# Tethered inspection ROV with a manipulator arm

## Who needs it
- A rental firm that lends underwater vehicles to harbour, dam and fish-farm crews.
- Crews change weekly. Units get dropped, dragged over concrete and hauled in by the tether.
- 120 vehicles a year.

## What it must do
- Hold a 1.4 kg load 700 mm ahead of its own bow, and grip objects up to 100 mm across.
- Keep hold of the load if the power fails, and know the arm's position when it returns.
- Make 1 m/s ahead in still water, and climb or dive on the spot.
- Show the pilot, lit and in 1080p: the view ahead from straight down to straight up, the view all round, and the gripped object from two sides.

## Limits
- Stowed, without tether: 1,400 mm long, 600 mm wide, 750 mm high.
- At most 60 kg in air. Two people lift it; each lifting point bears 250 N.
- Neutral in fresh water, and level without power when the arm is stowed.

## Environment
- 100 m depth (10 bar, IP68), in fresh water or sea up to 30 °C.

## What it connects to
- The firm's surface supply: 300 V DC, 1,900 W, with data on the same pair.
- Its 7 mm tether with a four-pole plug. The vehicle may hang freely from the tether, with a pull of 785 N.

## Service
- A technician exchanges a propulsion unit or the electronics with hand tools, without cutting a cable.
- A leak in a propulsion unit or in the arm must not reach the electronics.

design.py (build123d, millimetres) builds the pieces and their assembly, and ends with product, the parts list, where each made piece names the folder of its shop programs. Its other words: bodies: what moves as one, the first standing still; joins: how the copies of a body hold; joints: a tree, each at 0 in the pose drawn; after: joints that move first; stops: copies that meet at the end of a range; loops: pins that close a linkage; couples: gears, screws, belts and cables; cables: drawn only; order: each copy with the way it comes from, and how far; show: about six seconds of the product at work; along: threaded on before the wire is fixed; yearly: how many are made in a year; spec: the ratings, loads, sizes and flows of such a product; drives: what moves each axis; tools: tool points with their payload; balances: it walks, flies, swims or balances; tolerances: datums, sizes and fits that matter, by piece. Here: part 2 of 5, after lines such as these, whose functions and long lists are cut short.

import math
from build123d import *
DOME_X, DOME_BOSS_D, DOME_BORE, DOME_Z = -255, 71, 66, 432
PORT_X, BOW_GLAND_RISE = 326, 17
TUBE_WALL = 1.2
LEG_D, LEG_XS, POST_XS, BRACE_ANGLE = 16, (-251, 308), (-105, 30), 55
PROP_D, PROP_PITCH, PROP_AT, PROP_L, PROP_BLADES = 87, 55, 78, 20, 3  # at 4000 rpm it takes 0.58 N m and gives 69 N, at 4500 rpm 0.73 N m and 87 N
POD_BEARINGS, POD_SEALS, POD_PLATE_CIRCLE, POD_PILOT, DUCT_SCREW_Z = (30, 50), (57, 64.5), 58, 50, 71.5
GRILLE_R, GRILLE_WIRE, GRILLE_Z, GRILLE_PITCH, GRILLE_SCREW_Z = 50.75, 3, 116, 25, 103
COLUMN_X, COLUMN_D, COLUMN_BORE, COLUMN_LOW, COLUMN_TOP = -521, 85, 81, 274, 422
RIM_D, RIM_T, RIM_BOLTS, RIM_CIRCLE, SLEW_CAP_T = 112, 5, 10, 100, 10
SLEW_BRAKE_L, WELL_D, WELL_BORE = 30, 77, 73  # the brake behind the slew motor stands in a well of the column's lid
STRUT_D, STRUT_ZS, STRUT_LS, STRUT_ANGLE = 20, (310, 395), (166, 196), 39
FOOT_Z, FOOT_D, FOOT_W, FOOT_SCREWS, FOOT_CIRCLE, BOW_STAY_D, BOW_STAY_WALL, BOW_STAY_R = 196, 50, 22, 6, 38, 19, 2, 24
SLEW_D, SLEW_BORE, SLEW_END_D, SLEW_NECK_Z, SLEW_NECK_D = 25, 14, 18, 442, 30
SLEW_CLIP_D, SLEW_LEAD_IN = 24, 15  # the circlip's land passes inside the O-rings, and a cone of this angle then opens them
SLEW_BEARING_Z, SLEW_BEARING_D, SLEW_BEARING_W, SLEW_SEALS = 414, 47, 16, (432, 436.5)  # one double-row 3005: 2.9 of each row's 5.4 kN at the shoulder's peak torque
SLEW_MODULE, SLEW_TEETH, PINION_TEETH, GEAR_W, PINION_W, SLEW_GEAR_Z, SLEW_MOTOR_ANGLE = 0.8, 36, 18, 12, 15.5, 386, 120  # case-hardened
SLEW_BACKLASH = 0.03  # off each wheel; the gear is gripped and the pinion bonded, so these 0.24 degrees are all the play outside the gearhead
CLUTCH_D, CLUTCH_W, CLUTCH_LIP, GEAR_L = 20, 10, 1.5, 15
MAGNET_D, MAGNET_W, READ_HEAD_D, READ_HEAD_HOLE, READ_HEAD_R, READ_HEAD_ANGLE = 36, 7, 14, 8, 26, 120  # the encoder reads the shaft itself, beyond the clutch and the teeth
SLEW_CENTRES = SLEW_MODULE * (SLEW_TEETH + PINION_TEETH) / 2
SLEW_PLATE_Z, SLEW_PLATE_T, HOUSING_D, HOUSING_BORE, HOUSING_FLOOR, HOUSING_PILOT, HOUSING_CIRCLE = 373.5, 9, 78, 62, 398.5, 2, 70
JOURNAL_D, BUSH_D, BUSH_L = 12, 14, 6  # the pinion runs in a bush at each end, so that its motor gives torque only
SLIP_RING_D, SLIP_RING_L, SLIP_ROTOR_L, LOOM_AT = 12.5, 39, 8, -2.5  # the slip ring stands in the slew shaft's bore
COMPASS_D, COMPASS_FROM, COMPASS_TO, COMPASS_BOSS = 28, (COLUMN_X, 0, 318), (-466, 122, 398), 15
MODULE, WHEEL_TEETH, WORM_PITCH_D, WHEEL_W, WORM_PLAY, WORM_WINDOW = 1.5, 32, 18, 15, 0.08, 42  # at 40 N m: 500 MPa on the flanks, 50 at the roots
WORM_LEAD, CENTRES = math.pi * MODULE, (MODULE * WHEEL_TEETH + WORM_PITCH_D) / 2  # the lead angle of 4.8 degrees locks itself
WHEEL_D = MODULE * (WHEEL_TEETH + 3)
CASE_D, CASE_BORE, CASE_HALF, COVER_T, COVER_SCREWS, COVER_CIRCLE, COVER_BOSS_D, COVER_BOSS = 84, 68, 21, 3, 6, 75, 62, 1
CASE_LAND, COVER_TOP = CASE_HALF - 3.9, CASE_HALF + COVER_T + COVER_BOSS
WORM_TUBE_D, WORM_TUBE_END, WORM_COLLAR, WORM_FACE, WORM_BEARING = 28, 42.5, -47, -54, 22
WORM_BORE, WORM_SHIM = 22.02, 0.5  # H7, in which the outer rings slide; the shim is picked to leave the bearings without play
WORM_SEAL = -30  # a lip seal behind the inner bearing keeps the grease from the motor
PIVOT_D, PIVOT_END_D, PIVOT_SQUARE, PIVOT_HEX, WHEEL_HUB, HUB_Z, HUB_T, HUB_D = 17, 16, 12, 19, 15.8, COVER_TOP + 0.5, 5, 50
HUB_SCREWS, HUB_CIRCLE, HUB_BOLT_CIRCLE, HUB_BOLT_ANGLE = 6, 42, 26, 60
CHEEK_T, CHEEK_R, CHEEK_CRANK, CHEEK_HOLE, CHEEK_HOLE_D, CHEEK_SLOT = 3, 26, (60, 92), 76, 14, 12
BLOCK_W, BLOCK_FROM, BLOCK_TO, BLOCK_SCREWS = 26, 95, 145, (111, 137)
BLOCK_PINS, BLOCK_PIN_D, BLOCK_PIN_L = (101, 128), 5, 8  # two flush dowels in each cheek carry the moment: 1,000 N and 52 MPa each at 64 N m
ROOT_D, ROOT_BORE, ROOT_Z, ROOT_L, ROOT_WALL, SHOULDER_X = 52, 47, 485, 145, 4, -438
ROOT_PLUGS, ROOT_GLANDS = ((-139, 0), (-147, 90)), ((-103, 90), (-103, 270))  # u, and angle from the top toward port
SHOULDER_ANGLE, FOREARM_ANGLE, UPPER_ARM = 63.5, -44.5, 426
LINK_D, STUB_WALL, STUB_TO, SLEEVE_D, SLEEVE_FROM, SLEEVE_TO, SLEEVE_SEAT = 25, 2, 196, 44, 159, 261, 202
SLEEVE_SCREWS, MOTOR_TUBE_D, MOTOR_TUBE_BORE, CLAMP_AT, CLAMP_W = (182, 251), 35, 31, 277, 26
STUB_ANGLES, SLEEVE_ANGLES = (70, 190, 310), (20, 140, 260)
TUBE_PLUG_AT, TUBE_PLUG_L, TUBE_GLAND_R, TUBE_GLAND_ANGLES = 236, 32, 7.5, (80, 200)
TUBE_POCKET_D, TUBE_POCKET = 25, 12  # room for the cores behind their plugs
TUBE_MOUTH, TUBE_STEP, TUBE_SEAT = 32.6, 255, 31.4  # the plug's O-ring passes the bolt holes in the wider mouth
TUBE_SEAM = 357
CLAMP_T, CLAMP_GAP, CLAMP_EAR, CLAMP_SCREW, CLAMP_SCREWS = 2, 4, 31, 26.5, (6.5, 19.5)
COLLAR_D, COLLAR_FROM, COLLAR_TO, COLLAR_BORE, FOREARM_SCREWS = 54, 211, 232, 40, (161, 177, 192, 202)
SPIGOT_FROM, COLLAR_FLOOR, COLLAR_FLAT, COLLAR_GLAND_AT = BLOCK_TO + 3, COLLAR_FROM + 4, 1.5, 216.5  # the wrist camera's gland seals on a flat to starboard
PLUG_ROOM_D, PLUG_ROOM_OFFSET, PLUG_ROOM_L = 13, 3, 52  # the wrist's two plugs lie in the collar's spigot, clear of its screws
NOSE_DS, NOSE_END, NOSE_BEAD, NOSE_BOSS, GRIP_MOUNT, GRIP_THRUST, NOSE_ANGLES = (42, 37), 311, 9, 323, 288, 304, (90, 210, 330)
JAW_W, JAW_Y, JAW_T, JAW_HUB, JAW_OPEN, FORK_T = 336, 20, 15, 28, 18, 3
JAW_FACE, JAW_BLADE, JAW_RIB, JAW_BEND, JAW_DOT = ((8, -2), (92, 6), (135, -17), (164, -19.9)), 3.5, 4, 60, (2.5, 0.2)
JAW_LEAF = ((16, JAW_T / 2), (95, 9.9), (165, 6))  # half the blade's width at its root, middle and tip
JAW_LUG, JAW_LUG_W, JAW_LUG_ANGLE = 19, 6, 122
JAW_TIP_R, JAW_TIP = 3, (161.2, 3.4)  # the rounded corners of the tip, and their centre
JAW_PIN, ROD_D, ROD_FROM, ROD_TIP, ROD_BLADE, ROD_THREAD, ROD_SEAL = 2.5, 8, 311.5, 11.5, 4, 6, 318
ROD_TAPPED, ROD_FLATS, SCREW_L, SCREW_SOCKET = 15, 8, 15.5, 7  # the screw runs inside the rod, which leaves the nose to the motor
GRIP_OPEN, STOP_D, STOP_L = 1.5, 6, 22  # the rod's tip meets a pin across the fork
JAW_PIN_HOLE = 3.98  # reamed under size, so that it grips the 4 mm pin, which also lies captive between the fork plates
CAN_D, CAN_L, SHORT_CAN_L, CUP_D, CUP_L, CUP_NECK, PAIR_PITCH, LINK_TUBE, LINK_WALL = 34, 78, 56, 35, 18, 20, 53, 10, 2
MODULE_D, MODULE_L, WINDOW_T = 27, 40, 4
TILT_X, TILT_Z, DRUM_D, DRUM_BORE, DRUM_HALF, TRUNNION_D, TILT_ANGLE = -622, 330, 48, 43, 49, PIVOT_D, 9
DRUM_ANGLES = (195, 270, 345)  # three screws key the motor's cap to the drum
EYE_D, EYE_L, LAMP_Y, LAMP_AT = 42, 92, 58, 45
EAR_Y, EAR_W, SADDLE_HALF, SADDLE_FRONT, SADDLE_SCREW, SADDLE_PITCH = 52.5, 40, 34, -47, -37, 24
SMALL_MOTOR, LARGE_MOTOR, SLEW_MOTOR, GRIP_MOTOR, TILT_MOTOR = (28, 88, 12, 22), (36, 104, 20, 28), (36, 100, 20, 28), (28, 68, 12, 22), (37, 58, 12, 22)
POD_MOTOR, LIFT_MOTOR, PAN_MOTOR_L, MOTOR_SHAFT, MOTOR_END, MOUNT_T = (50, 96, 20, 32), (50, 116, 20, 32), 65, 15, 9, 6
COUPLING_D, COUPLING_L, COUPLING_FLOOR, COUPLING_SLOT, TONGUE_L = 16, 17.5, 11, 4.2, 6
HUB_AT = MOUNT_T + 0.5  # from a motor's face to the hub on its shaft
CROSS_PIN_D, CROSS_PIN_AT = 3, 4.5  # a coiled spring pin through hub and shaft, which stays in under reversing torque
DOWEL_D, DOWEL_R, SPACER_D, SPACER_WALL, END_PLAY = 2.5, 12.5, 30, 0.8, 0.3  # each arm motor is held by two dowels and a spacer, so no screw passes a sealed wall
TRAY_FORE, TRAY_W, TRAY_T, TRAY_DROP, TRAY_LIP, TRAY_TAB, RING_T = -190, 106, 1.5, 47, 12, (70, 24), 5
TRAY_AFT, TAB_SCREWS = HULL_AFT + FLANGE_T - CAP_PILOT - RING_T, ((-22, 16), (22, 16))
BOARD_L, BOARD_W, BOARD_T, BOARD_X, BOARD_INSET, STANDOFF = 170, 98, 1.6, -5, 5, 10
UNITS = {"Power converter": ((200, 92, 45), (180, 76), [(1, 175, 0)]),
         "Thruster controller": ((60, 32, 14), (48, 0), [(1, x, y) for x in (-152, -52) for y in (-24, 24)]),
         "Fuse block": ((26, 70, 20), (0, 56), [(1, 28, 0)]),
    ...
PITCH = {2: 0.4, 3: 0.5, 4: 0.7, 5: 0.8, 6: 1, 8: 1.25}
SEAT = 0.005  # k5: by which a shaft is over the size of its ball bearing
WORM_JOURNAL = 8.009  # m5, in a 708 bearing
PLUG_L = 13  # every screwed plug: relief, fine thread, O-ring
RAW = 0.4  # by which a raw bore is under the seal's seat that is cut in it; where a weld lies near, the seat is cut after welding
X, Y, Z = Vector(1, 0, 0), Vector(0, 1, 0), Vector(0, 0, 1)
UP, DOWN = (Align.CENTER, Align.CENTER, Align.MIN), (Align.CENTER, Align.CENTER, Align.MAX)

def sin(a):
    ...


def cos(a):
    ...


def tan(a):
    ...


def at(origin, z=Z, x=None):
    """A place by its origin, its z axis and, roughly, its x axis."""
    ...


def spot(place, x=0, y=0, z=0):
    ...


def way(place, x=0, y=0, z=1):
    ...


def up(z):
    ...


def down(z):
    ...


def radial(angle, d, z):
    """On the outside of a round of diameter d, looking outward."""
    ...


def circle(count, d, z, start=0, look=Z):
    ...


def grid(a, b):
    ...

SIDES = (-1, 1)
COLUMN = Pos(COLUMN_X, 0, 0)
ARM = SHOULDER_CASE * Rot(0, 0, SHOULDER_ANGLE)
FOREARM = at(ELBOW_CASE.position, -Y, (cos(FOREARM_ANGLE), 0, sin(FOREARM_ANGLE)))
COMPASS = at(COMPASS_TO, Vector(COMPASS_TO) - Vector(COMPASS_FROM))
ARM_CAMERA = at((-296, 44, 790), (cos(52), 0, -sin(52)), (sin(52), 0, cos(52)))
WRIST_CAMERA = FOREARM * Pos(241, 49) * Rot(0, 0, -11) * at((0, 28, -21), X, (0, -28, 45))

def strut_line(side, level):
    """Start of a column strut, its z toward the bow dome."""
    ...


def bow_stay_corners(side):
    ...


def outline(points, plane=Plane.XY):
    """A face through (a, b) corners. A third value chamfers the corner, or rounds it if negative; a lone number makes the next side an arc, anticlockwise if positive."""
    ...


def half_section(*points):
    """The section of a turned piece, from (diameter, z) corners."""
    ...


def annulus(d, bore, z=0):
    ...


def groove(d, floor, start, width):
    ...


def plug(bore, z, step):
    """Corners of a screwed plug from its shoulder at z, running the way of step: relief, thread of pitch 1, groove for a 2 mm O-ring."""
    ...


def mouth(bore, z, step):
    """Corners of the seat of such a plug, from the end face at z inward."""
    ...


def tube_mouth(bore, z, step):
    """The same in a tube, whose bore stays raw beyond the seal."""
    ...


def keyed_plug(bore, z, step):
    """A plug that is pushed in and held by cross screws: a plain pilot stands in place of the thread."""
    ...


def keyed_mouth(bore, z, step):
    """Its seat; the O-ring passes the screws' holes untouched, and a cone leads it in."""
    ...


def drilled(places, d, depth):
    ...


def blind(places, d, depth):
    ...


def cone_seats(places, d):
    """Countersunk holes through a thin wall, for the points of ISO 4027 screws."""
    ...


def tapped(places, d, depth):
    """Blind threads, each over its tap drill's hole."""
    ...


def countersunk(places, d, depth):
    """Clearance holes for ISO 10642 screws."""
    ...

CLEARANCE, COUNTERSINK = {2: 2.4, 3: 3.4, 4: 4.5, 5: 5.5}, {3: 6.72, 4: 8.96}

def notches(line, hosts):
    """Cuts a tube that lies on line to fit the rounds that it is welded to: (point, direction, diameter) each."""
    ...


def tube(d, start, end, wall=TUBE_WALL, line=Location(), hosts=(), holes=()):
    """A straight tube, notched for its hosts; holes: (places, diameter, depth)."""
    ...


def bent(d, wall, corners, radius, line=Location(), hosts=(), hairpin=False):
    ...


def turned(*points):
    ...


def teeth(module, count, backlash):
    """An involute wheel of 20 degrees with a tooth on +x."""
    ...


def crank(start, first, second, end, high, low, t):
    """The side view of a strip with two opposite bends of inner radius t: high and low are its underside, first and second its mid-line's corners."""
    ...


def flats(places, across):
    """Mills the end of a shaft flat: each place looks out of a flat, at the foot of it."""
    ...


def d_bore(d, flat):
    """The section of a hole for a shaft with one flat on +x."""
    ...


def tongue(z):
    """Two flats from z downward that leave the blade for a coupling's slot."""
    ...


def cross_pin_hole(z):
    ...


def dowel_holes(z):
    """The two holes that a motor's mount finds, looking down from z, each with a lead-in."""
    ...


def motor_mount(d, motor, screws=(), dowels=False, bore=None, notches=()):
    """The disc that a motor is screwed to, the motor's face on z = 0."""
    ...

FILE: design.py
def propeller(hand):
    height = PROP_L - 3
    blade = Solid.extrude_linear_with_rotation(outline([(5, -2), (46, -3.8), (46, 3.8), (5, 2)], Plane.XY.offset(1.5)), (0, 0, 0), (0, 0, height), hand * 360 * height / PROP_PITCH)
    with BuildPart() as piece:
        with PolarLocations(0, PROP_BLADES):
            add(blade)
        revolve(half_section((0, 2), (30, 2), (PROP_D, 4, -5), (PROP_D, PROP_L - 4, -5), (30, PROP_L - 2), (0, PROP_L - 2)), Axis.Z, mode=Mode.INTERSECT)
        revolve(half_section((0, 0), (21, 0, 0.5), (21, PROP_L, 1.5), (0, PROP_L)), Axis.Z)
        drilled([up(PROP_L)], 8.2, PROP_L)
        Box(17, 3.2, 3, align=UP, mode=Mode.SUBTRACT)  # for the drive pin
    return piece.part


def make_right_propeller():
    return propeller(1)


def make_left_propeller():
    return propeller(-1)


def make_grille_ring():
    with BuildPart() as piece:
        Torus(GRILLE_R, GRILLE_WIRE / 2)
    return piece.part


def grille_bar(offset):
    half = round(math.sqrt(GRILLE_R ** 2 - offset ** 2)) + 1.5
    return tube(GRILLE_WIRE, -half, half, GRILLE_WIRE / 2)


def make_long_grille_bar():
    return grille_bar(0)


def make_short_grille_bar():
    return grille_bar(GRILLE_PITCH)


def make_grille_tab():
    top = GRILLE_Z + 1 - GRILLE_SCREW_Z
    with BuildPart() as piece:
        extrude(outline([(-5, -5, -4), (top, -5), (top, 5), (-5, 5, -4)]), 1.5, dir=Z)
        drilled([up(2)], 3.4, 2)
    return piece.part


# ------------------------------------------------------------------ column and slew drive; z as in the product
COLUMN_HOST = (COLUMN.position, Z, COLUMN_D)
SLEW_CAP_Z = COLUMN_TOP + RIM_T
SLEW_CAP_UNDER, MAGNET_Z, GEAR_TOP = SLEW_BEARING_Z - HOUSING_PILOT, SLEW_BEARING_Z - MAGNET_W, SLEW_GEAR_Z + GEAR_L
SLEW_PLATE_TOP = SLEW_PLATE_Z + SLEW_PLATE_T
HOUSING_SCREWS, HOUSING_DOWELS, PINION = circle(3, HOUSING_CIRCLE, 0, 60), circle(2, HOUSING_CIRCLE, 0, 90), Pos(SLEW_CENTRES, 0)
READ_HEAD, HOUSING_SHELF = Rot(0, 0, READ_HEAD_ANGLE) * Pos(READ_HEAD_R, 0), HOUSING_FLOOR + BUSH_L


def make_column():
    inside = COLUMN.inverse()
    return tube(COLUMN_D, COLUMN_LOW, COLUMN_TOP, (COLUMN_D - COLUMN_BORE) / 2, holes=[([inside * strut_line(-1, 0) * up(50)], 16, 40), ([inside * at(COMPASS_FROM, way(COMPASS)) * up(65)], 12, 35)])


def make_column_flange():
    with BuildPart() as piece:
        revolve(half_section((COLUMN_BORE, 0), (RIM_D, 0, 0.5), (RIM_D, RIM_T, 0.5), (COLUMN_BORE, RIM_T, 0.6)), Axis.Z)
        drilled(circle(RIM_BOLTS, RIM_CIRCLE, RIM_T, 18), 4.5, RIM_T)
    return piece.part


def make_column_lid():
    """With a well for the slew motor's brake."""
    land, bottom = COLUMN_BORE - 0.25, -RIM_T - SLEW_BRAKE_L
    with BuildPart() as piece:
        revolve(half_section((0, bottom), (WELL_D, bottom, 1), (WELL_D, -RIM_T), (RIM_D, -RIM_T, 1), (RIM_D, 0, 0.5), (land, 0), *groove(land, COLUMN_BORE - 3.1, 1.3, 2.6), (land, 5, 0.4), (WELL_BORE, 5), (WELL_BORE, bottom + 4), (0, bottom + 4)), Axis.Z)
        drilled(circle(RIM_BOLTS, RIM_CIRCLE, 0, 18), 4.5, RIM_T)
    return piece.part


def strut(level):
    return tube(STRUT_D, 0, STRUT_LS[level], line=strut_line(-1, level), hosts=[COLUMN_HOST])


def make_lower_strut():
    return strut(0)


def make_upper_strut():
    return strut(1)


def make_port_bow_stay():
    return bent(BOW_STAY_D, BOW_STAY_WALL, bow_stay_corners(-1), BOW_STAY_R)


def make_starboard_bow_stay():
    return bent(BOW_STAY_D, BOW_STAY_WALL, bow_stay_corners(1), BOW_STAY_R)


def make_stay_flange():
    with BuildPart() as piece:
        extrude(annulus(FOOT_D, 0), 3)
        drilled(circle(FOOT_SCREWS, FOOT_CIRCLE, 3), 4.5, 3)
    return piece.part


def make_foot_hub():
    with BuildPart() as piece:
        revolve(half_section((28, -FOOT_W / 2), (FOOT_D, -FOOT_W / 2, 0.5), (FOOT_D, FOOT_W / 2, 0.5), (28, FOOT_W / 2)), Axis.Z)
        for look in (Z, -Z):
            tapped(circle(FOOT_SCREWS, FOOT_CIRCLE, look.Z * FOOT_W / 2, 0, look), 4, 7)
    return piece.part


def make_foot_post():
    return tube(STRUT_D, FOOT_Z, COLUMN_LOW - 2 * RIM_T - SLEW_BRAKE_L, hosts=[((0, 0, FOOT_Z), Y, FOOT_D)])


def make_compass_tube():
    line = at(COMPASS_FROM, way(COMPASS))
    return tube(COMPASS_D, 0, (COMPASS.position - line.position).length - COMPASS_BOSS, line=line, hosts=[COLUMN_HOST])


def make_compass_cap():
    return turned((15, -PLUG_L), *plug(22, 0, -1)[::-1], (COMPASS_D, 0), (COMPASS_D, 2), 15, (5, 13), (5, 16, 1), (0, 16), (0, 2), (15, 2))


def make_compass_boss():
    return turned((22, -COMPASS_BOSS), (COMPASS_D, -COMPASS_BOSS), (COMPASS_D, 0), *mouth(22, 0, -1))


def make_slew_cap():
    land, top, high, guide = COLUMN_BORE - 0.25, SLEW_CAP_Z + SLEW_CAP_T, SLEW_BEARING_Z + SLEW_BEARING_W, SLEW_D + 0.2
    seals = [p for z in SLEW_SEALS for p in groove(guide, SLEW_D + 3.2, z, 2.6)]
    with BuildPart() as piece:
        revolve(half_section((HOUSING_D, SLEW_CAP_UNDER, 0.5), (HOUSING_D, COLUMN_TOP - 3), (land, COLUMN_TOP + 0.2), *groove(land, COLUMN_BORE - 3.1, SLEW_CAP_Z - 3.9, 2.6),
                             (land, SLEW_CAP_Z), (RIM_D, SLEW_CAP_Z, 0.5), (RIM_D, top, 0.8), (50, top), (50, SLEW_NECK_Z - 1, 1), (guide, SLEW_NECK_Z - 1, 0.5), *seals[::-1], (guide, high + 1), (41, high + 1), (41, high),
                             (SLEW_BEARING_D, high), (SLEW_BEARING_D, SLEW_CAP_UNDER, 0.5)), Axis.Z)
        countersunk(circle(RIM_BOLTS, RIM_CIRCLE, top, 18), 4, SLEW_CAP_T)
        tapped([Rot(0, 0, SLEW_MOTOR_ANGLE) * p * down(SLEW_CAP_UNDER) for p in HOUSING_SCREWS], 4, 8)
    return piece.part


def make_bearing_spacer():
    length = POD_BEARINGS[1] - POD_BEARINGS[0] - 5
    return turned((13.5, 0), (15.9, 0, 0.2), (15.9, length, 0.2), (13.5, length))


def make_slew_shaft():
    """Hollow for the slip ring, whose leads and their plug pass up the open bore; a polished cone with blended edges leads it through the O-rings, and its neck is welded under the root tube."""
    end, slim, land, seat, step = SLEW_GEAR_Z - 3, SLEW_END_D - 0.04, CLUTCH_D - 0.04, SLEW_D + SEAT, SLEW_GEAR_Z + CLUTCH_LIP + CLUTCH_W + 0.5
    clip, cone = SLEW_CLIP_D - 0.04, MAGNET_Z + 0.5
    with BuildPart() as piece:
        revolve(half_section((SLEW_BORE, end, 0.4), (slim, end, 0.4), *groove(slim, SLEW_END_D - 1, SLEW_GEAR_Z - 1.3, 1.3), (slim, step), (land, step, 0.3), (land, GEAR_TOP), (clip, GEAR_TOP, 0.5),
                             *groove(clip, SLEW_CLIP_D - 1.1, MAGNET_Z - 1.3, 1.3), (clip, cone), (seat, cone + (seat - clip) / 2 / tan(SLEW_LEAD_IN)),
                             (seat, SLEW_NECK_Z), (SLEW_NECK_D, SLEW_NECK_Z, 0.5), (SLEW_NECK_D, ROOT_Z - 20), (SLEW_BORE, ROOT_Z - 20)), Axis.Z)
        notches(Location(), [((0, 0, ROOT_Z), X, ROOT_D)])
    return piece.part


def make_slew_gear():
    """Its ground bore runs on the shaft at both ends, with the tolerance ring between."""
    with BuildPart() as piece:
        extrude(teeth(SLEW_MODULE, SLEW_TEETH, SLEW_BACKLASH), GEAR_W, dir=Z)
        revolve(half_section((0, GEAR_W), (25, GEAR_W), (25, GEAR_L, 0.3), (0, GEAR_L)), Axis.Z)
        drilled([up(GEAR_L)], CLUTCH_D, GEAR_L - CLUTCH_LIP)
        drilled([up(GEAR_L)], SLEW_END_D, GEAR_L)
    return piece.part


def make_slew_pinion():
    """Bonded on the flatted shaft of its motor with retaining compound, which sets while it stands in its two bushes."""
    journal, length = JOURNAL_D - 0.04, BUSH_L - 0.5
    with BuildPart() as piece:
        extrude(teeth(SLEW_MODULE, PINION_TEETH, SLEW_BACKLASH), PINION_W, dir=Z)
        revolve(half_section((0, -length), (journal, -length, 0.4), (journal, PINION_W + length, 0.4), (0, PINION_W + length)), Axis.Z)
        extrude(d_bore(8.04, 3.02), PINION_W + length, both=True, mode=Mode.SUBTRACT)
    return piece.part


def make_slew_housing():
    """Its pilot holds the bearing in the slew cap, and its floor the pinion's upper bush and the encoder's head."""
    pilot, top = SLEW_BEARING_D - 0.04, up(SLEW_BEARING_Z)
    with BuildPart() as piece:
        revolve(half_section((HOUSING_BORE, SLEW_PLATE_TOP, 0.4), (HOUSING_D, SLEW_PLATE_TOP, 0.5), (HOUSING_D, SLEW_CAP_UNDER, 0.5), (pilot, SLEW_CAP_UNDER), (pilot, SLEW_BEARING_Z, 0.4), (41, SLEW_BEARING_Z), (41, HOUSING_SHELF),
                             (26, HOUSING_SHELF), (26, HOUSING_FLOOR), (HOUSING_BORE, HOUSING_FLOOR)), Axis.Z)
        drilled([PINION * top], BUSH_D, SLEW_BEARING_Z - HOUSING_FLOOR)
        drilled([READ_HEAD * top], READ_HEAD_D + 0.1, SLEW_BEARING_Z - HOUSING_SHELF)
        drilled([READ_HEAD * top], READ_HEAD_HOLE, SLEW_BEARING_Z - HOUSING_FLOOR)
        drilled([p * up(SLEW_CAP_UNDER) for p in HOUSING_SCREWS], CLEARANCE[4], SLEW_CAP_UNDER - SLEW_PLATE_TOP)
        blind([p * down(SLEW_PLATE_TOP) for p in HOUSING_DOWELS], DOWEL_D + 0.05, 6)
    return piece.part


def make_slew_plate():
    """Two dowels put the pinion's lower bush in line with the upper."""
    with BuildPart() as piece:
        revolve(half_section((SLIP_RING_D + 0.1, 0), (HOUSING_D, 0, 0.5), (HOUSING_D, SLEW_PLATE_T, 0.5), (SLIP_RING_D + 0.1, SLEW_PLATE_T)), Axis.Z)
        drilled([PINION * up(SLEW_PLATE_T)], BUSH_D, SLEW_PLATE_T)
        drilled([PINION * down(0)], SLEW_MOTOR[2] + 0.05, 2.5)
        drilled([READ_HEAD * up(SLEW_PLATE_T)], READ_HEAD_HOLE, SLEW_PLATE_T)
        drilled([p * up(SLEW_PLATE_T) for p in HOUSING_SCREWS], CLEARANCE[4], SLEW_PLATE_T)
        drilled([p * up(SLEW_PLATE_T) for p in HOUSING_DOWELS], DOWEL_D, SLEW_PLATE_T)
        countersunk([PINION * p for p in circle(4, SLEW_MOTOR[3], SLEW_PLATE_T, 45)], 3, SLEW_PLATE_T)
    return piece.part


# ------------------------------------------------------------------ worm gearbox of shoulder and elbow
MOUNT_AT = WORM_FACE - MOUNT_T
WORM_TONGUE = MOUNT_AT + HUB_AT + COUPLING_L


def cover_screws(z, look=Z):
    return circle(COVER_SCREWS, COVER_CIRCLE, z, 0, look)


def hub_screws(z):
    """The last of the six holes lies under the cheek's slot, and stays empty."""
    return circle(HUB_SCREWS, HUB_CIRCLE, z, 240)


def hub_bolt(z):
    return circle(1, HUB_BOLT_CIRCLE, z, HUB_BOLT_ANGLE)[0] * Rot(0, 0, 30)


def make_gear_case():
    """The two seats of the covers are cut to size after welding."""
    side = [(CASE_BORE, CASE_HALF, 0.4), (CASE_BORE, CASE_LAND), (CASE_BORE - RAW, CASE_LAND), (CASE_BORE - RAW, CASE_HALF - 7.5), (CASE_D - 5, CASE_HALF - 7.5)]
    with BuildPart() as piece:
        revolve(half_section((CASE_D, -CASE_HALF), (CASE_D, CASE_HALF), *side, *((d, -z, *c) for d, z, *c in side[::-1])), Axis.Z)
        notches(Location(), [((0, -CENTRES, 0), X, WORM_TUBE_D + 0.1)])
        for look in (Z, -Z):
            tapped(cover_screws(look.Z * CASE_HALF, look), 3, 4)
    return piece.part


def make_worm_tube():
    """The bore for the bearings and the cap is cut to size after welding."""
    spigot, seat = MOTOR_TUBE_BORE - 0.25, -WORM_BEARING - 7
    with BuildPart() as piece:
        revolve(half_section((18, WORM_FACE, 0.5), (spigot, WORM_FACE, 0.5), (spigot, WORM_COLLAR), (MOTOR_TUBE_D, WORM_COLLAR), (MOTOR_TUBE_D, -WORM_TUBE_END, 0.8), (WORM_TUBE_D, -WORM_TUBE_END),
                             (WORM_TUBE_D, WORM_TUBE_END), *mouth(22, WORM_TUBE_END, -1)[:-1], (WORM_BORE, WORM_TUBE_END - 8.2), (WORM_BORE, seat), (13.5, seat), (13.5, WORM_SEAL),
                             (16, WORM_SEAL), (16, WORM_TONGUE + 0.5, 0.4), (18, WORM_TONGUE + 0.5)), Axis.Z)
        dowel_holes(WORM_FACE)
        with BuildSketch(Plane.YZ):  # the wheel's window
            RectangleRounded(WHEEL_W + 2, WORM_WINDOW, 4.5)
        extrude(amount=20, mode=Mode.SUBTRACT)
    return piece.part


def make_worm_cap():
    """It is drawn tight on the tube's end, with threadlocker, and takes the worm's thrust through the shim."""
    with BuildPart() as piece:
        revolve(half_section((0, 3), (WORM_TUBE_D + 1, 3, 0.8), (WORM_TUBE_D + 1, 0), *plug(22, 0, -1), (15, -PLUG_L), (15, -4), (0, -4)), Axis.Z)
        blind(circle(2, 16, 3, 90), 3, 3)  # for a pin spanner
    return piece.part


def make_worm():
    """Single start, right hand, case-hardened, with ground journals."""
    tip, root, end = WORM_PITCH_D + 2 * MODULE, WORM_PITCH_D - 2.5 * MODULE, WORM_BEARING + 7
    half = lambda d: WORM_LEAD / 4 + WORM_PLAY + (d - WORM_PITCH_D) / 2 * tan(20)
    turn = Solid.sweep(half_section((root, -half(root)), (tip + 0.6, -half(tip + 0.6)), (tip + 0.6, half(tip + 0.6)), (root, half(root))), Wire([Edge.make_helix(WORM_LEAD, WORM_LEAD, WORM_PITCH_D / 2)]), is_frenet=True)
    with BuildPart() as piece:
        revolve(half_section((0, WORM_TONGUE - TONGUE_L), (WORM_JOURNAL, WORM_TONGUE - TONGUE_L, 0.8), (WORM_JOURNAL, -WORM_BEARING), (12, -WORM_BEARING), (12, -14), (tip, -12), (tip, 12), (12, 14),
                             (12, WORM_BEARING), (WORM_JOURNAL, WORM_BEARING), (WORM_JOURNAL, end, 0.4), (0, end)), Axis.Z)
        for k in range(-4, 4):
            add(up(k * WORM_LEAD) * turn, mode=Mode.SUBTRACT)
        tongue(WORM_TONGUE)
    return piece.part


def wheel_gap(z):
    """The section of a tooth gap on +x, at z from the wheel's middle: what a hob like the worm sweeps as the wheel rolls past it."""
    pitch, tip = MODULE * WHEEL_TEETH / 2, WORM_PITCH_D / 2 + 1.25 * MODULE
    root = CENTRES - math.sqrt(tip ** 2 - z ** 2)

    def flank(radius, side):
        swept = []
        for turn in (k / 4 for k in range(-120, 121)):
            x = CENTRES - radius * cos(turn)
            if (r := math.hypot(x, z)) <= tip + 1e-6:
                hob = side * (WORM_LEAD / 4 - (r - WORM_PITCH_D / 2) * tan(20)) + WORM_LEAD * math.atan2(z, x) / math.tau
                swept.append(side * (turn - math.degrees((radius * sin(turn) - hob) / pitch)))
        return Vector(radius * cos(max(swept)), side * radius * sin(max(swept)), z)

    left, right = ([flank(root + (WHEEL_D / 2 + 0.1 - root) * k / 5, side) for k in range(6)] for side in SIDES)
    return Wire([Edge.make_spline(left), Edge.make_line(left[-1], right[-1]), Edge.make_spline(right[::-1]), Edge.make_line(right[0], left[0])])


def make_worm_wheel():
    """A stock wheel for 33 centres, throated, so that its teeth touch the worm along lines."""
    throat = WORM_PITCH_D / 2 - MODULE
    edge, gap = math.sqrt(throat ** 2 - (CENTRES - WHEEL_D / 2) ** 2), Solid.make_loft([wheel_gap((WHEEL_W / 2 + 0.1) * k / 3) for k in range(-3, 4)])
    with BuildPart() as piece:
        revolve(half_section((0, -WHEEL_W / 2), (WHEEL_D, -WHEEL_W / 2), (WHEEL_D, -edge), -throat, (WHEEL_D, edge), (WHEEL_D, WHEEL_W / 2), (0, WHEEL_W / 2)), Axis.Z)
        with PolarLocations(0, WHEEL_TEETH, 180 / WHEEL_TEETH):
            add(gap, mode=Mode.SUBTRACT)
        Cylinder(13, WHEEL_HUB)
        hexagon(PIVOT_HEX + 0.05, -10, 20, Mode.SUBTRACT)
    return piece.part


def make_pivot():
    """A cone at each end leads it through the cover's O-ring."""
    end, journal, half = HUB_Z + HUB_T - 0.2, PIVOT_D - 0.04, WHEEL_HUB / 2
    side = [(21.5, half, 0.5), (journal, half), (journal, HUB_Z - 1.5), (PIVOT_END_D, HUB_Z), (PIVOT_END_D, end, 0.5), (0, end)]
    with BuildPart() as piece:
        revolve(half_section(*((d, -z, *c) for d, z, *c in side[::-1]), *side), Axis.Z)
        flats([at((PIVOT_HEX / 2 * cos(a), PIVOT_HEX / 2 * sin(a), -half), (cos(a), sin(a), 0), Z) for a in range(30, 390, 60)], 5)  # for the wheel
        for s in SIDES:
            flats([at((PIVOT_SQUARE / 2 * cos(a), PIVOT_SQUARE / 2 * sin(a), s * HUB_Z), (cos(a), sin(a), 0), Z * s) for a in range(0, 360, 90)], 5)
        tapped([up(end), down(-end)], 5, 9)
    return piece.part

def make_case_cover():
    land, rim, guide = CASE_BORE - 0.1, CASE_HALF + COVER_T, PIVOT_D + 0.3
    with BuildPart() as piece:
        revolve(half_section((PIVOT_D + 2, 9, 0.3), (26, 9, 0.5), (26, CASE_LAND + 0.1), (land, CASE_LAND + 0.1, 0.3), *groove(land, CASE_BORE - 2.3, CASE_LAND + 1, 2), (land, CASE_HALF), (CASE_D, CASE_HALF), (CASE_D, rim, 0.6),
                             (COVER_BOSS_D, rim), (COVER_BOSS_D, COVER_TOP, 0.3), (guide, COVER_TOP, 0.3), *groove(guide, PIVOT_D + 3.2, CASE_HALF - 0.8, 2.6)[::-1], (guide, 16), (PIVOT_D + 2, 16)), Axis.Z)
        drilled(cover_screws(rim), CLEARANCE[3], COVER_T)
    return piece.part


def make_drive_hub():
    with BuildPart() as piece:
        revolve(half_section((0, 0), (HUB_D, 0, 0.5), (HUB_D, HUB_T, 0.5), (0, HUB_T)), Axis.Z)
        Box(PIVOT_SQUARE + 0.05, PIVOT_SQUARE + 0.05, 20, mode=Mode.SUBTRACT)
        drilled([*hub_screws(HUB_T), hub_bolt(HUB_T)], 4, HUB_T)
    return piece.part


CHEEK_SIDE = (-CHEEK_R, *CHEEK_CRANK, BLOCK_TO, HUB_Z + HUB_T, BLOCK_W / 2, CHEEK_T)
EAR_SIDE = (-EAR_W / 2, 37, 49, 74, EAR_Y, SADDLE_HALF, 3)
EAR_SCREWS = [Pos(COLUMN_X + SADDLE_SCREW - TILT_X, s * SADDLE_PITCH / 2, SADDLE_HALF + 3) for s in SIDES]


def cheek_plan():
    a, b = CHEEK_R * sin(8), CHEEK_R * cos(8)
    return outline([(-CHEEK_R, 0), CHEEK_R, (a, -b), (CHEEK_CRANK[1] + 3, -BLOCK_W / 2), (BLOCK_TO, -BLOCK_W / 2), (BLOCK_TO, BLOCK_W / 2), (CHEEK_CRANK[1] + 3, BLOCK_W / 2), (a, b), CHEEK_R])


def cheek_slot():
    half = CHEEK_SLOT / 2
    return outline([(-CHEEK_R - 2, half), (-CHEEK_R - 2, -half), (0, -half), half, (half, 0), half, (0, half)])


def cheek_hole():
    """The cable hole, square to the cranked face."""
    (first, second), (high, low) = CHEEK_CRANK, CHEEK_SIDE[4:6]
    return at((CHEEK_HOLE, 0, high + CHEEK_T / 2 + (low - high) * (CHEEK_HOLE - first) / (second - first)), (high - low, 0, second - first))


def make_cheek():
    with BuildPart() as piece:
        extrude(crank(*CHEEK_SIDE), CHEEK_R + 1, both=True)
        extrude(cheek_plan(), 40, dir=Z, mode=Mode.INTERSECT)
        extrude(cheek_slot(), 40, dir=Z, mode=Mode.SUBTRACT)
        drilled([*hub_screws(40)[:-1], hub_bolt(40), *(Pos(u, 0, 40) for u in BLOCK_SCREWS)], CLEARANCE[4], 40)
        drilled([Pos(u, 0, 40) for u in BLOCK_PINS], BLOCK_PIN_D, 40)
        drilled([cheek_hole() * up(4)], CHEEK_HOLE_D, 8)
    return piece.part


def make_link_block():
    with BuildPart() as piece:
        with BuildSketch(Plane.XY.offset(BLOCK_FROM)):
            Rectangle(BLOCK_W, BLOCK_W)
        extrude(amount=BLOCK_TO - BLOCK_FROM)
        drilled([up(BLOCK_TO)], CHEEK_HOLE_D, BLOCK_TO)  # cable way
        drilled([radial(90, BLOCK_W, u) for u in BLOCK_SCREWS], 4, BLOCK_W)
        drilled([radial(90, BLOCK_W, u) for u in BLOCK_PINS], BLOCK_PIN_D, BLOCK_W)
    return piece.part


# The elbow has the same four pieces in aluminium
def make_elbow_case():
    return make_gear_case()


def make_elbow_worm_tube():
    return make_worm_tube()


def make_elbow_cheek():
    return make_cheek()


def make_forearm_block():
    return make_link_block()


# ------------------------------------------------------------------ arm; z runs along each link from its joint
ROOT_FRONT = WORM_COLLAR - ROOT_WALL
ROOT_END = ROOT_FRONT - ROOT_L
TUBE_GLANDS = [at((TUBE_GLAND_R * cos(a), TUBE_GLAND_R * sin(a), TUBE_PLUG_AT), -Z) for a in TUBE_GLAND_ANGLES]
COLLAR_GLAND, PLUG_ROOM = radial(270, COLLAR_D - 2 * COLLAR_FLAT, COLLAR_GLAND_AT), Pos(0, -PLUG_ROOM_OFFSET, COLLAR_FLOOR)


def make_root_tube():
    with BuildPart() as piece:
        revolve(half_section((ROOT_D, ROOT_END), (ROOT_D, ROOT_FRONT), (ROOT_BORE - RAW, ROOT_FRONT), *tube_mouth(ROOT_BORE, ROOT_END, 1)[::-1]), Axis.Z)
        drilled([radial(a, ROOT_D, u) for u, a in ROOT_PLUGS], 13.1, 10)
        drilled([radial(a, ROOT_D, u) for u, a in ROOT_GLANDS], 18.1, 10)
        drilled([radial(180, ROOT_D, COLUMN_X - SHOULDER_X)], 14, 10)
    return piece.part


def make_root_wall():
    return turned((MOTOR_TUBE_BORE - 0.15, ROOT_FRONT), (ROOT_D, ROOT_FRONT), (ROOT_D, WORM_COLLAR, 1.5), (MOTOR_TUBE_BORE - 0.15, WORM_COLLAR, 0.3))


def make_root_cap():
    stem = ROOT_END - MOUNT_AT + LARGE_MOTOR[1] + END_PLAY  # keeps the motor on its dowels, and leaves room round it for the plugs
    with BuildPart() as piece:
        revolve(half_section((0, 3), (ROOT_D, 3, 0.8), (ROOT_D, 0), *plug(ROOT_BORE, 0, -1), (10, -PLUG_L), (10, stem, 0.8), (0, stem)), Axis.Z)
        blind(circle(2, 38, 3, 90), 4, 4)  # for a pin spanner
    return piece.part


def make_large_motor_mount():
    """Three notches let it pass the flat leads from the slew shaft and the two glands."""
    return motor_mount(ROOT_BORE - RAW - 0.3, LARGE_MOTOR, dowels=True, notches=(90, 180, 270))


def make_small_motor_mount():
    return motor_mount(MOTOR_TUBE_BORE - 0.3, SMALL_MOTOR, dowels=True, bore=8.5)


def make_tilt_motor_mount():
    return motor_mount(MOTOR_TUBE_BORE - 0.15, TILT_MOTOR, (0, 90))


def make_elbow_motor_spacer():
    return tube(SPACER_D, TUBE_PLUG_AT + TUBE_PLUG_L + END_PLAY, UPPER_ARM + MOUNT_AT, SPACER_WALL)


def make_gripper_motor_spacer():
    return tube(SPACER_D, COLLAR_FLOOR + END_PLAY, GRIP_MOUNT, SPACER_WALL, holes=[([COLLAR_GLAND], 8, COLLAR_D / 2 - COLLAR_FLAT)])


def make_arm_stub():
    with BuildPart() as piece:
        extrude(annulus(LINK_D, LINK_D - 2 * STUB_WALL, BLOCK_TO), STUB_TO - BLOCK_TO)
        cone_seats([radial(a, LINK_D, SLEEVE_SCREWS[0]) for a in STUB_ANGLES], 6)
    return piece.part


def make_arm_sleeve():
    with BuildPart() as piece:
        revolve(half_section((LINK_D + 0.2, SLEEVE_FROM, 0.5), (SLEEVE_D - 7, SLEEVE_FROM), (SLEEVE_D, SLEEVE_FROM + 18), (SLEEVE_D, SLEEVE_TO, 0.6), (MOTOR_TUBE_D + 0.2, SLEEVE_TO, 0.5), (MOTOR_TUBE_D + 0.2, SLEEVE_SEAT),
                             (21, SLEEVE_SEAT), (21, STUB_TO), (LINK_D + 0.2, STUB_TO)), Axis.Z)
        drilled([radial(a, SLEEVE_D, SLEEVE_SCREWS[0]) for a in STUB_ANGLES], 6, 12)
        drilled([radial(a, SLEEVE_D, SLEEVE_SCREWS[1]) for a in SLEEVE_ANGLES], CLEARANCE[5], 7)
    return piece.part


def make_motor_tube():
    end, seat = UPPER_ARM + WORM_COLLAR, TUBE_PLUG_AT + TUBE_PLUG_L + 1
    with BuildPart() as piece:
        revolve(half_section((TUBE_MOUTH, SLEEVE_SEAT, 0.4), (MOTOR_TUBE_D, SLEEVE_SEAT, 0.4), *groove(MOTOR_TUBE_D, MOTOR_TUBE_D - 0.5, TUBE_SEAM, 0.6), (MOTOR_TUBE_D, end), (MOTOR_TUBE_BORE, end),
                             (MOTOR_TUBE_BORE, seat + 0.6), (TUBE_SEAT, seat), (TUBE_SEAT, TUBE_STEP + 2), (TUBE_MOUTH, TUBE_STEP)), Axis.Z)
        drilled([radial(a, MOTOR_TUBE_D, SLEEVE_SCREWS[1]) for a in SLEEVE_ANGLES], 5.2, 5)
    return piece.part


def make_motor_tube_plug():
    """Its wet face is z = 0. The sleeve's bolts end blind in it, on the wet side of its O-ring."""
    head, land, step, inside = TUBE_MOUTH - 0.2, TUBE_SEAT - 0.2, TUBE_PLUG_AT - TUBE_STEP, down(TUBE_PLUG_AT).inverse()
    with BuildPart() as piece:
        revolve(half_section((0, TUBE_POCKET - TUBE_PLUG_L), (TUBE_POCKET_D, TUBE_POCKET - TUBE_PLUG_L), (TUBE_POCKET_D, -TUBE_PLUG_L, 0.3), (land, -TUBE_PLUG_L, 0.5),
                             *groove(land, TUBE_SEAT - 3.1, 5.4 - TUBE_PLUG_L, 2.6), (land, step - 2), (head, step), (head, 0, 0.5), (0, 0)), Axis.Z)
        drilled([inside * p for p in TUBE_GLANDS], 8, 8)
        drilled([inside * p for p in TUBE_GLANDS], 8 - PITCH[8], TUBE_PLUG_L)
        tapped([inside * radial(a, head, SLEEVE_SCREWS[1]) for a in SLEEVE_ANGLES], 5, 7.4)
    return piece.part


CLAMP_REACH = MOTOR_TUBE_D / 2 + 2 * CLAMP_T
CLAMP_ANGLE = math.degrees(math.asin((CLAMP_GAP / 2 + 2 * CLAMP_T) / CLAMP_REACH))


def make_camera_clamp():
    """A band whose two ears point along +x."""
    inner, outer, foot, gap, t = MOTOR_TUBE_D / 2, MOTOR_TUBE_D / 2 + CLAMP_T, CLAMP_REACH * cos(CLAMP_ANGLE), CLAMP_GAP / 2, CLAMP_T
    on = lambda r, s: (r * cos(CLAMP_ANGLE), s * r * sin(CLAMP_ANGLE))
    band = outline([(CLAMP_EAR, gap), (CLAMP_EAR, gap + t), (foot, gap + t), -t, on(outer, 1), outer, (-outer, 0), outer, on(outer, -1), -t, (foot, -gap - t), (CLAMP_EAR, -gap - t),
                    (CLAMP_EAR, -gap), (foot, -gap), 2 * t, on(inner, -1), -inner, (-inner, 0), -inner, on(inner, 1), 2 * t, (foot, gap)])
    with BuildPart() as piece:
        extrude(band, CLAMP_W, dir=Z)
        drilled([at((CLAMP_SCREW, 5, z), Y) for z in CLAMP_SCREWS], 3.4, 10)
    return piece.part


def make_forearm_tube():
    return tube(LINK_D, BLOCK_TO, COLLAR_FROM, holes=[([radial(90, LINK_D, w) for w in FOREARM_SCREWS], 3.4, 4)])


def nose_screws(d):
    """Three cone screws hold the nose in the collar and clock it, so that it goes in without turning."""
    return [radial(a, d, COLLAR_TO - 3.2) for a in NOSE_ANGLES]


def make_wrist_collar():
    spigot, core, deep = LINK_D - 2 * TUBE_WALL - 0.25, 8 - PITCH[8], COLLAR_FLOOR - PLUG_ROOM_L + 1
    with BuildPart() as piece:
        revolve(half_section((8, SPIGOT_FROM), (spigot, SPIGOT_FROM, 0.8), (spigot, COLLAR_FROM), (COLLAR_D, COLLAR_FROM, 0.8), (COLLAR_D, COLLAR_TO, 0.8), *keyed_mouth(COLLAR_BORE, COLLAR_TO, -1),
                             (COLLAR_BORE, COLLAR_FLOOR), (0, COLLAR_FLOOR), (0, deep), (core, deep), (core, SPIGOT_FROM + 8), (8, SPIGOT_FROM + 8)), Axis.Z)
        blind([PLUG_ROOM], PLUG_ROOM_D, PLUG_ROOM_L)
        tapped([radial(90, spigot, w) for w in FOREARM_SCREWS], 3, 4.8)
        drilled(nose_screws(COLLAR_D), 4, 8)
        flats([COLLAR_GLAND * Pos(-20, 0)], 2 * COLLAR_FLAT)
        drilled([COLLAR_GLAND], 6, 8)
        drilled([COLLAR_GLAND], 6 - PITCH[6], COLLAR_D / 2 - COLLAR_FLAT - PLUG_ROOM_OFFSET)
    return piece.part


def make_gripper_nose():
    (wide, slim), seat, guide, bead = NOSE_DS, GRIP_MOUNT + MOUNT_T, ROD_D + 0.1, NOSE_END - NOSE_BEAD
    with BuildPart() as piece:
        revolve(half_section(*keyed_plug(COLLAR_BORE, COLLAR_TO, -1)[::-1], (wide + 3, COLLAR_TO), (wide + 3, COLLAR_TO + 5, 0.6), (wide, COLLAR_TO + 5), (slim, bead - 4), (slim, bead), (slim + 2, bead), (slim + 2, NOSE_END, 1),
                             (JAW_T + 0.4, NOSE_END), (JAW_T + 0.4, NOSE_BOSS, 0.5), (guide, NOSE_BOSS, 0.3), *groove(guide, ROD_D + 2.4, ROD_SEAL, 2)[::-1], (guide, GRIP_THRUST + 5), (16.2, GRIP_THRUST + 5), (16.2, GRIP_THRUST + 0.5), (18, GRIP_THRUST + 0.5), (18, seat),
                             (MOTOR_TUBE_BORE, seat), (MOTOR_TUBE_BORE, COLLAR_TO - PLUG_L, 0.5)), Axis.Z)
        dowel_holes(seat)
        cone_seats(nose_screws(COLLAR_BORE + 1.95), 4)
    return piece.part


STOP_AT = ROD_TIP + GRIP_OPEN + STOP_D / 2


def make_fork_plate():
    side = [(NOSE_END - JAW_W, 13), (-5, JAW_Y + 8, -6), (8, JAW_Y + 8, -7), (STOP_AT + STOP_D, 5, -4)]
    with BuildPart() as piece:
        extrude(outline([*((x, -y, *r) for x, y, *r in side), *side[::-1]]), FORK_T, dir=Z)
        drilled([Pos(0, s * JAW_Y, FORK_T) for s in SIDES], 5.2, FORK_T)
        drilled([Pos(STOP_AT, 0, FORK_T)], STOP_D, FORK_T)
    return piece.part


def make_jaw_bush():
    return turned((5.1, 0), (7.95, 0, 0.3), (7.95, JAW_T + 0.4, 0.3), (5.1, JAW_T + 0.4))


def make_drive_screw():
    """Its hub runs between a thrust bearing, for closing, and a thrust washer, for opening."""
    start, end = GRIP_MOUNT + HUB_AT, GRIP_THRUST + SCREW_L
    with BuildPart() as piece:
        revolve(half_section((8, start, 0.3), (COUPLING_D, start, 0.5), (COUPLING_D, GRIP_THRUST, 0.3), *groove(ROD_THREAD, 4.6, GRIP_THRUST, 2)[1:], (ROD_THREAD, end, 0.6), (0, end),
                             (0, start + SCREW_SOCKET), (8, start + SCREW_SOCKET)), Axis.Z)
        drilled([radial(0, COUPLING_D, start + SCREW_SOCKET / 2)], 4, 6)
    return piece.part


def make_push_rod():
    """A cone leads it through the O-ring, which at either stop lies on the plain shank."""
    pin = JAW_W + JAW_PIN
    with BuildPart() as piece:
        revolve(half_section((0, ROD_FROM), (ROD_D - 0.8, ROD_FROM), (ROD_D, ROD_FROM + 1.5), (ROD_D, JAW_W + ROD_TIP, 0.6), (0, JAW_W + ROD_TIP)), Axis.Z)
        tapped([down(ROD_FROM)], ROD_THREAD, ROD_TAPPED)
        flats([at((s * ROD_BLADE / 2, 0, pin - ROD_FLATS), X * s, Z) for s in SIDES], 5)
        drilled([radial(0, ROD_D, pin)], JAW_PIN_HOLE, ROD_D)
    return piece.part


JAW_TAIL = -90 + math.degrees(math.atan2(JAW_PIN, JAW_Y)) - JAW_OPEN  # the slot's direction with the jaw shut


def jaw_strip(depths):
    """The gripping face and a back that lies so far behind each of its corners."""
    bend = lambda points: [points[0], *((*p, -JAW_BEND) for p in points[1:-1]), points[-1]]
    return outline(bend(list(JAW_FACE)) + bend([(x, y + d) for (x, y), d in zip(JAW_FACE, depths)][::-1]))


def jaw_dots():
    """Places of the dimples of the gripping face, in three staggered rows."""
    face = FilletPolyline(*JAW_FACE, radius=JAW_BEND).wires()[0]
    spots = [((22 + 6 * k + 3 * (row == 0)) / face.length, 4.5 * row) for k in range(23) for row in (-1, 0, 1)]
    return [at(face.position_at(t) + Z * z, face.tangent_at(t).cross(Z)) for t, z in spots]


def leaf_edge():
    return Edge.make_three_point_arc(*JAW_LEAF)


def make_jaw():
    """Drawn shut, about its pivot; the other jaw is the same piece turned over."""
    dots, tail, (d, depth) = jaw_dots(), Rot(0, 0, JAW_TAIL), JAW_DOT
    dimple = Solid.revolve(half_section((0, -depth - 0.3 * d), (d, -depth), (d, 0.3), (0, 0.3)), 360, Axis.Z)
    blade, rib = jaw_strip([JAW_BLADE] * 4), jaw_strip([JAW_BLADE + 7, JAW_BLADE + 5, JAW_BLADE + 4, JAW_BLADE + 0.8])
    (root, low), (tip, end), radius, (x, z), r = JAW_LEAF[0], JAW_LEAF[2], leaf_edge().radius, JAW_TIP, JAW_TIP_R
    leaf = outline([(-20, -low), (root, -low), radius, (tip, -end), (tip, end), radius, (root, low), (-20, low)], Plane.XZ)
    with BuildPart() as piece:
        Cylinder(JAW_HUB / 2, JAW_T)
        extrude(blade, JAW_LEAF[1][1] + 1, both=True)
        extrude(leaf, 40, both=True, mode=Mode.INTERSECT)
        for s in SIDES:
            extrude(outline([(x, s * (z + r)), -s * r, (x + r, s * z), (x + 2 * r, s * z), (x + 2 * r, s * (z + 2 * r)), (x, s * (z + 2 * r))], Plane.XZ), 40, both=True, mode=Mode.SUBTRACT)
        extrude(rib, JAW_RIB / 2, both=True)
        extrude(Rot(0, 0, JAW_LUG_ANGLE) * outline([(0, -JAW_LUG_W / 2), (JAW_LUG, -JAW_LUG_W / 2, -1), (JAW_LUG, JAW_LUG_W / 2, -1), (0, JAW_LUG_W / 2)]), JAW_RIB / 2, both=True)
        extrude(tail * outline([(0, -6), (JAW_Y + 4, -6, -2), (JAW_Y + 4, -2.05), (JAW_Y - 3, -2.05, -2), (JAW_Y - 3, 2.05, -2), (JAW_Y + 4, 2.05), (JAW_Y + 4, 6, -1.5), (0, 6)], Plane.XY.offset(JAW_T / 2)), JAW_T / 2 - ROD_BLADE / 2 - 0.2, dir=-Z)
        drilled([up(JAW_T)], 8, 2 * JAW_T)
        with Locations(*dots):
            add(dimple, mode=Mode.SUBTRACT)
    return piece.part


# ------------------------------------------------------------------ cameras and lamps; z is the line of sight
def window_seat(d, z, module):
    """Corners of a can's front: relief, thread for the bezel, O-ring seat and the module's bore."""
    return [*groove(d, d - 1.5, z - 10, 2), (d, z, 0.5), (module + 3.6, z), (module + 3.6, z - 1.15), (module + 0.2, z - 1.15), (module + 0.2, z - MODULE_L)]


def can(length):
    seat = length - MODULE_L
    back = [(23, seat), (23, seat - 2), (29, seat - 2), (29, CUP_L - 4)] if seat > CUP_L else [(23, seat), (23, CUP_L - 4)]
    return turned((CUP_D - 3.1, CUP_L - 4, 0.3), (CUP_D - 3.1, CUP_L), (CAN_D, CUP_L), *window_seat(CAN_D, length, MODULE_D), *back)


def make_can():
    return can(CAN_L)


def make_short_can():
    return can(SHORT_CAN_L)


def bezel(d):
    """Screws over a can of diameter d, whose front is z = 0, and holds its window."""
    return turned((d + 0.3, -11), (d + 3.5, -11, 0.4), (d + 3.5, WINDOW_T + 2, 0.8), (d - 10, WINDOW_T + 2, 1.2), (d - 10, WINDOW_T), (d - 1.7, WINDOW_T), (d - 1.7, 1.5), (d + 0.3, 1.5), (d + 0.3, -0.5), (d, -0.5), (d, -8), (d + 0.3, -8))


def make_bezel():
    return bezel(CAN_D)


def make_black_bezel():
    return bezel(CAN_D)


def make_bow_camera_bezel():
    return bezel(EYE_D)


def make_lamp_cup():
    with BuildPart() as piece:
        revolve(half_section((0, 0), (CUP_D, 0, 1.2), (CUP_D, CUP_L), (CUP_D - 3, CUP_L), (CUP_D - 3, 2.5), (0, 2.5)), Axis.Z)
        drilled([radial(0, CUP_D, CUP_L / 2)], 6, 5)
    return piece.part


def make_camera_cup():
    with BuildPart() as piece:
        revolve(half_section((12, -CUP_NECK), (24, -CUP_NECK, 0.5), (24, 5 - CUP_NECK), (19, 5 - CUP_NECK), (19, 0), (CUP_D, 0, 1.2), (CUP_D, CUP_L), (CUP_D - 3, CUP_L), (CUP_D - 3, 2.5), (10.5, 2.5), (10.5, 10 - CUP_NECK), (12, 10 - CUP_NECK)), Axis.Z)
        drilled([radial(0, CUP_D, CUP_L / 2)], 6, 5)
    return piece.part


def make_lamp_link():
    return tube(LINK_TUBE, 0, PAIR_PITCH, LINK_WALL, hosts=[((0, 0, z), X, CUP_D) for z in (0, PAIR_PITCH)])


def make_bow_lamp_link():
    return tube(LINK_TUBE, 0, LAMP_Y, LINK_WALL, hosts=[((0, 0, 0), X, EYE_D), ((0, 0, LAMP_Y), X, CUP_D)])


def post_line(start, camera):
    return at(start, spot(camera, z=CUP_L / 2) - start)


ARM_POST = post_line(spot(ARM, CLAMP_AT + CLAMP_W / 2), ARM_CAMERA)
WRIST_POST = post_line(spot(FOREARM, 262), WRIST_CAMERA)


def camera_post(line, link, d, camera):
    cup = spot(camera, z=CUP_L / 2)
    return tube(LINK_TUBE, 0, (cup - line.position).length, LINK_WALL, line, [(line.position, way(link, 1, 0, 0), d), (cup, way(camera), CUP_D)])


def make_arm_camera_post():
    return camera_post(ARM_POST, ARM, MOTOR_TUBE_D + 2 * CLAMP_T, ARM_CAMERA)


def make_wrist_camera_post():
    return camera_post(WRIST_POST, FOREARM, 40.5, WRIST_CAMERA)


def make_bow_camera_tube():
    bore = MODULE_D + EYE_D - CAN_D
    with BuildPart() as piece:
        revolve(half_section((EYE_D, 11), *window_seat(EYE_D, EYE_L, bore), (bore - 4, EYE_L - MODULE_L), (bore - 4, EYE_L - MODULE_L - 2), (EYE_D - 4, EYE_L - MODULE_L - 2), (EYE_D - 4, 11)), Axis.Z)
        notches(Location(), [((0, 0, 0), X, DRUM_D)])
        drilled([radial(0, EYE_D, LAMP_AT)], 6, EYE_D)
    return piece.part


def drum_screws(d, z):
    return [radial(a, d, z - 3) for a in DRUM_ANGLES]


def make_tilt_drum():
    with BuildPart() as piece:
        revolve(half_section((DRUM_D, -DRUM_HALF), (DRUM_D, DRUM_HALF), *keyed_mouth(DRUM_BORE, DRUM_HALF, -1), *tube_mouth(DRUM_BORE, DRUM_HALF, -1)[-2:], *tube_mouth(DRUM_BORE, -DRUM_HALF, 1)[::-1]), Axis.Z)
        drilled([radial(0, DRUM_D, 0)], 20, 10)
        drilled(drum_screws(DRUM_D, DRUM_HALF), 3.2, 3)
    return piece.part


def drum_cap(corners):
    """The section of a cap whose shoulder is z = 0; it runs on a trunnion, behind an O-ring."""
    bore = TRUNNION_D + 0.08
    return half_section((bore, 3, 0.4), (DRUM_D, 3, 0.8), (DRUM_D, 0), *corners, (bore, -6, 0.4), *groove(bore, TRUNNION_D + 3.2, -2.5, 2.6))


TILT_MOUNT = DRUM_HALF - 23  # the tilt motor's face


def make_drum_cap():
    with BuildPart() as piece:
        revolve(drum_cap([*plug(DRUM_BORE, 0, -1), (35, -PLUG_L), (35, -6)]), Axis.Z)
        blind(circle(2, 34, 3, 135), 3, 3)  # for a pin spanner
    return piece.part


def make_drum_motor_cap():
    end = TILT_MOUNT - DRUM_HALF
    with BuildPart() as piece:
        revolve(drum_cap([*keyed_plug(DRUM_BORE, 0, -1), (36, -PLUG_L), (36, end), (MOTOR_TUBE_BORE, end, 0.3), (MOTOR_TUBE_BORE, end + MOUNT_T), (26, end + MOUNT_T), (26, -6)]), Axis.Z)
        drilled([radial(a, 36, end + MOUNT_T / 2) for a in (0, 90)], 3.4, 5)
        tapped(drum_screws(DRUM_BORE + 1.95, 0), 3, 5.5)
    return piece.part


def make_cable_trunnion():
    """Welded through the port ear; the gland seals on its end."""
    return turned((12, -13), (PIVOT_END_D - 0.4, -13), (TRUNNION_D, -11), (TRUNNION_D, 0), (12, 0))


def make_drive_trunnion():
    start, end = TILT_MOUNT + HUB_AT, EAR_Y + 2.8
    with BuildPart() as piece:
        revolve(half_section((8, start, 0.3), (TRUNNION_D, start, 0.4), (TRUNNION_D, EAR_Y - 1.5), (PIVOT_END_D, EAR_Y), (PIVOT_END_D, end, 0.5), (0, end), (0, start + 9), (8, start + 9)), Axis.Z)
        flats([at((PIVOT_SQUARE / 2 * cos(a), PIVOT_SQUARE / 2 * sin(a), EAR_Y), (cos(a), sin(a), 0), Z) for a in range(0, 360, 90)], 5)
        tapped([up(end)], 5, 8)
        cross_pin_hole(start + CROSS_PIN_AT)
    return piece.part


def ear_plan():
    return outline([(0, -EAR_W / 2), (EAR_SIDE[3], -EAR_W / 2, -2), (EAR_SIDE[3], EAR_W / 2, -2), (0, EAR_W / 2), EAR_W / 2])


def ear(square):
    with BuildPart() as piece:
        extrude(crank(*EAR_SIDE), EAR_W, both=True)
        extrude(ear_plan(), 60, dir=Z, mode=Mode.INTERSECT)
        drilled(EAR_SCREWS, 4.5, 3)
        Box(PIVOT_SQUARE + 0.2, PIVOT_SQUARE + 0.2, 60, align=UP, mode=Mode.SUBTRACT) if square else drilled([up(60)], TRUNNION_D + 0.2, 60)
    return piece.part


def make_port_ear():
    return ear(False)


def make_starboard_ear():
    return ear(True)


def make_camera_saddle():
    with BuildPart() as piece:
        with Locations((SADDLE_FRONT, 0, 0)):
            Box(20, 2 * SADDLE_HALF, EAR_W, align=(Align.MIN, Align.CENTER, Align.CENTER))
        Cylinder(COLUMN_D / 2, EAR_W, mode=Mode.SUBTRACT)
        tapped([at((SADDLE_SCREW, s * SADDLE_HALF, z * SADDLE_PITCH / 2), Y * s) for s in SIDES for z in SIDES], 4, 6)
    return piece.part


PAN_TOP, BELL_BORE, PAN_SCREWS = 3 + PLUG_L, 64, [Pos(0, s * 5.5) for s in SIDES]


def make_dome_base():
    with BuildPart() as piece:
        revolve(half_section((58, -PLUG_L), *plug(DOME_BORE, 0, -1)[::-1], (76, 0, 0.4), (76, 3, 0.4), *plug(BELL_BORE, 3, 1), (6, PAN_TOP), (6, PAN_TOP - 3), (55, PAN_TOP - 3), (55, -PLUG_L + 1.5)), Axis.Z)
        drilled([p * up(PAN_TOP) for p in PAN_SCREWS], 2.4, 3)
        drilled([Pos(16, 0, PAN_TOP)], 7, 3)
    return piece.part


def make_camera_carrier():
    with BuildPart() as piece:
        revolve(half_section((0, 0), (6, 0), (6, 2.5), (54, 2.5), (54, 9, 2), (49, 9), (49, 6), (0, 6)), Axis.Z)
        extrude(d_bore(3.1, 1.05), 6, dir=Z, mode=Mode.SUBTRACT)  # for the motor's flatted shaft
        drilled([Pos(s * 10, 0, 6) for s in SIDES], 2.4, 4)
        drilled([Pos(0, 17, 6)], 8, 4)
    return piece.part


# ------------------------------------------------------------------ electronics
TRAY_L, TRAY_MID = TRAY_AFT - TRAY_FORE, (TRAY_AFT + TRAY_FORE) / 2
BOARD_HOLES = grid(BOARD_L - 2 * BOARD_INSET, BOARD_W - 2 * BOARD_INSET) + grid(0, BOARD_W - 2 * BOARD_INSET)
TRAY_HOLES = sorted({(x + p.position.X, y + p.position.Y) for _, pitches, places in UNITS.values() for _, x, y in places for p in grid(*pitches)} | {(BOARD_X + p.position.X, p.position.Y) for p in BOARD_HOLES})
TRAY_SLOTS = ((POST_XS[0], 20, 40), (PORT_X, 20, 40))
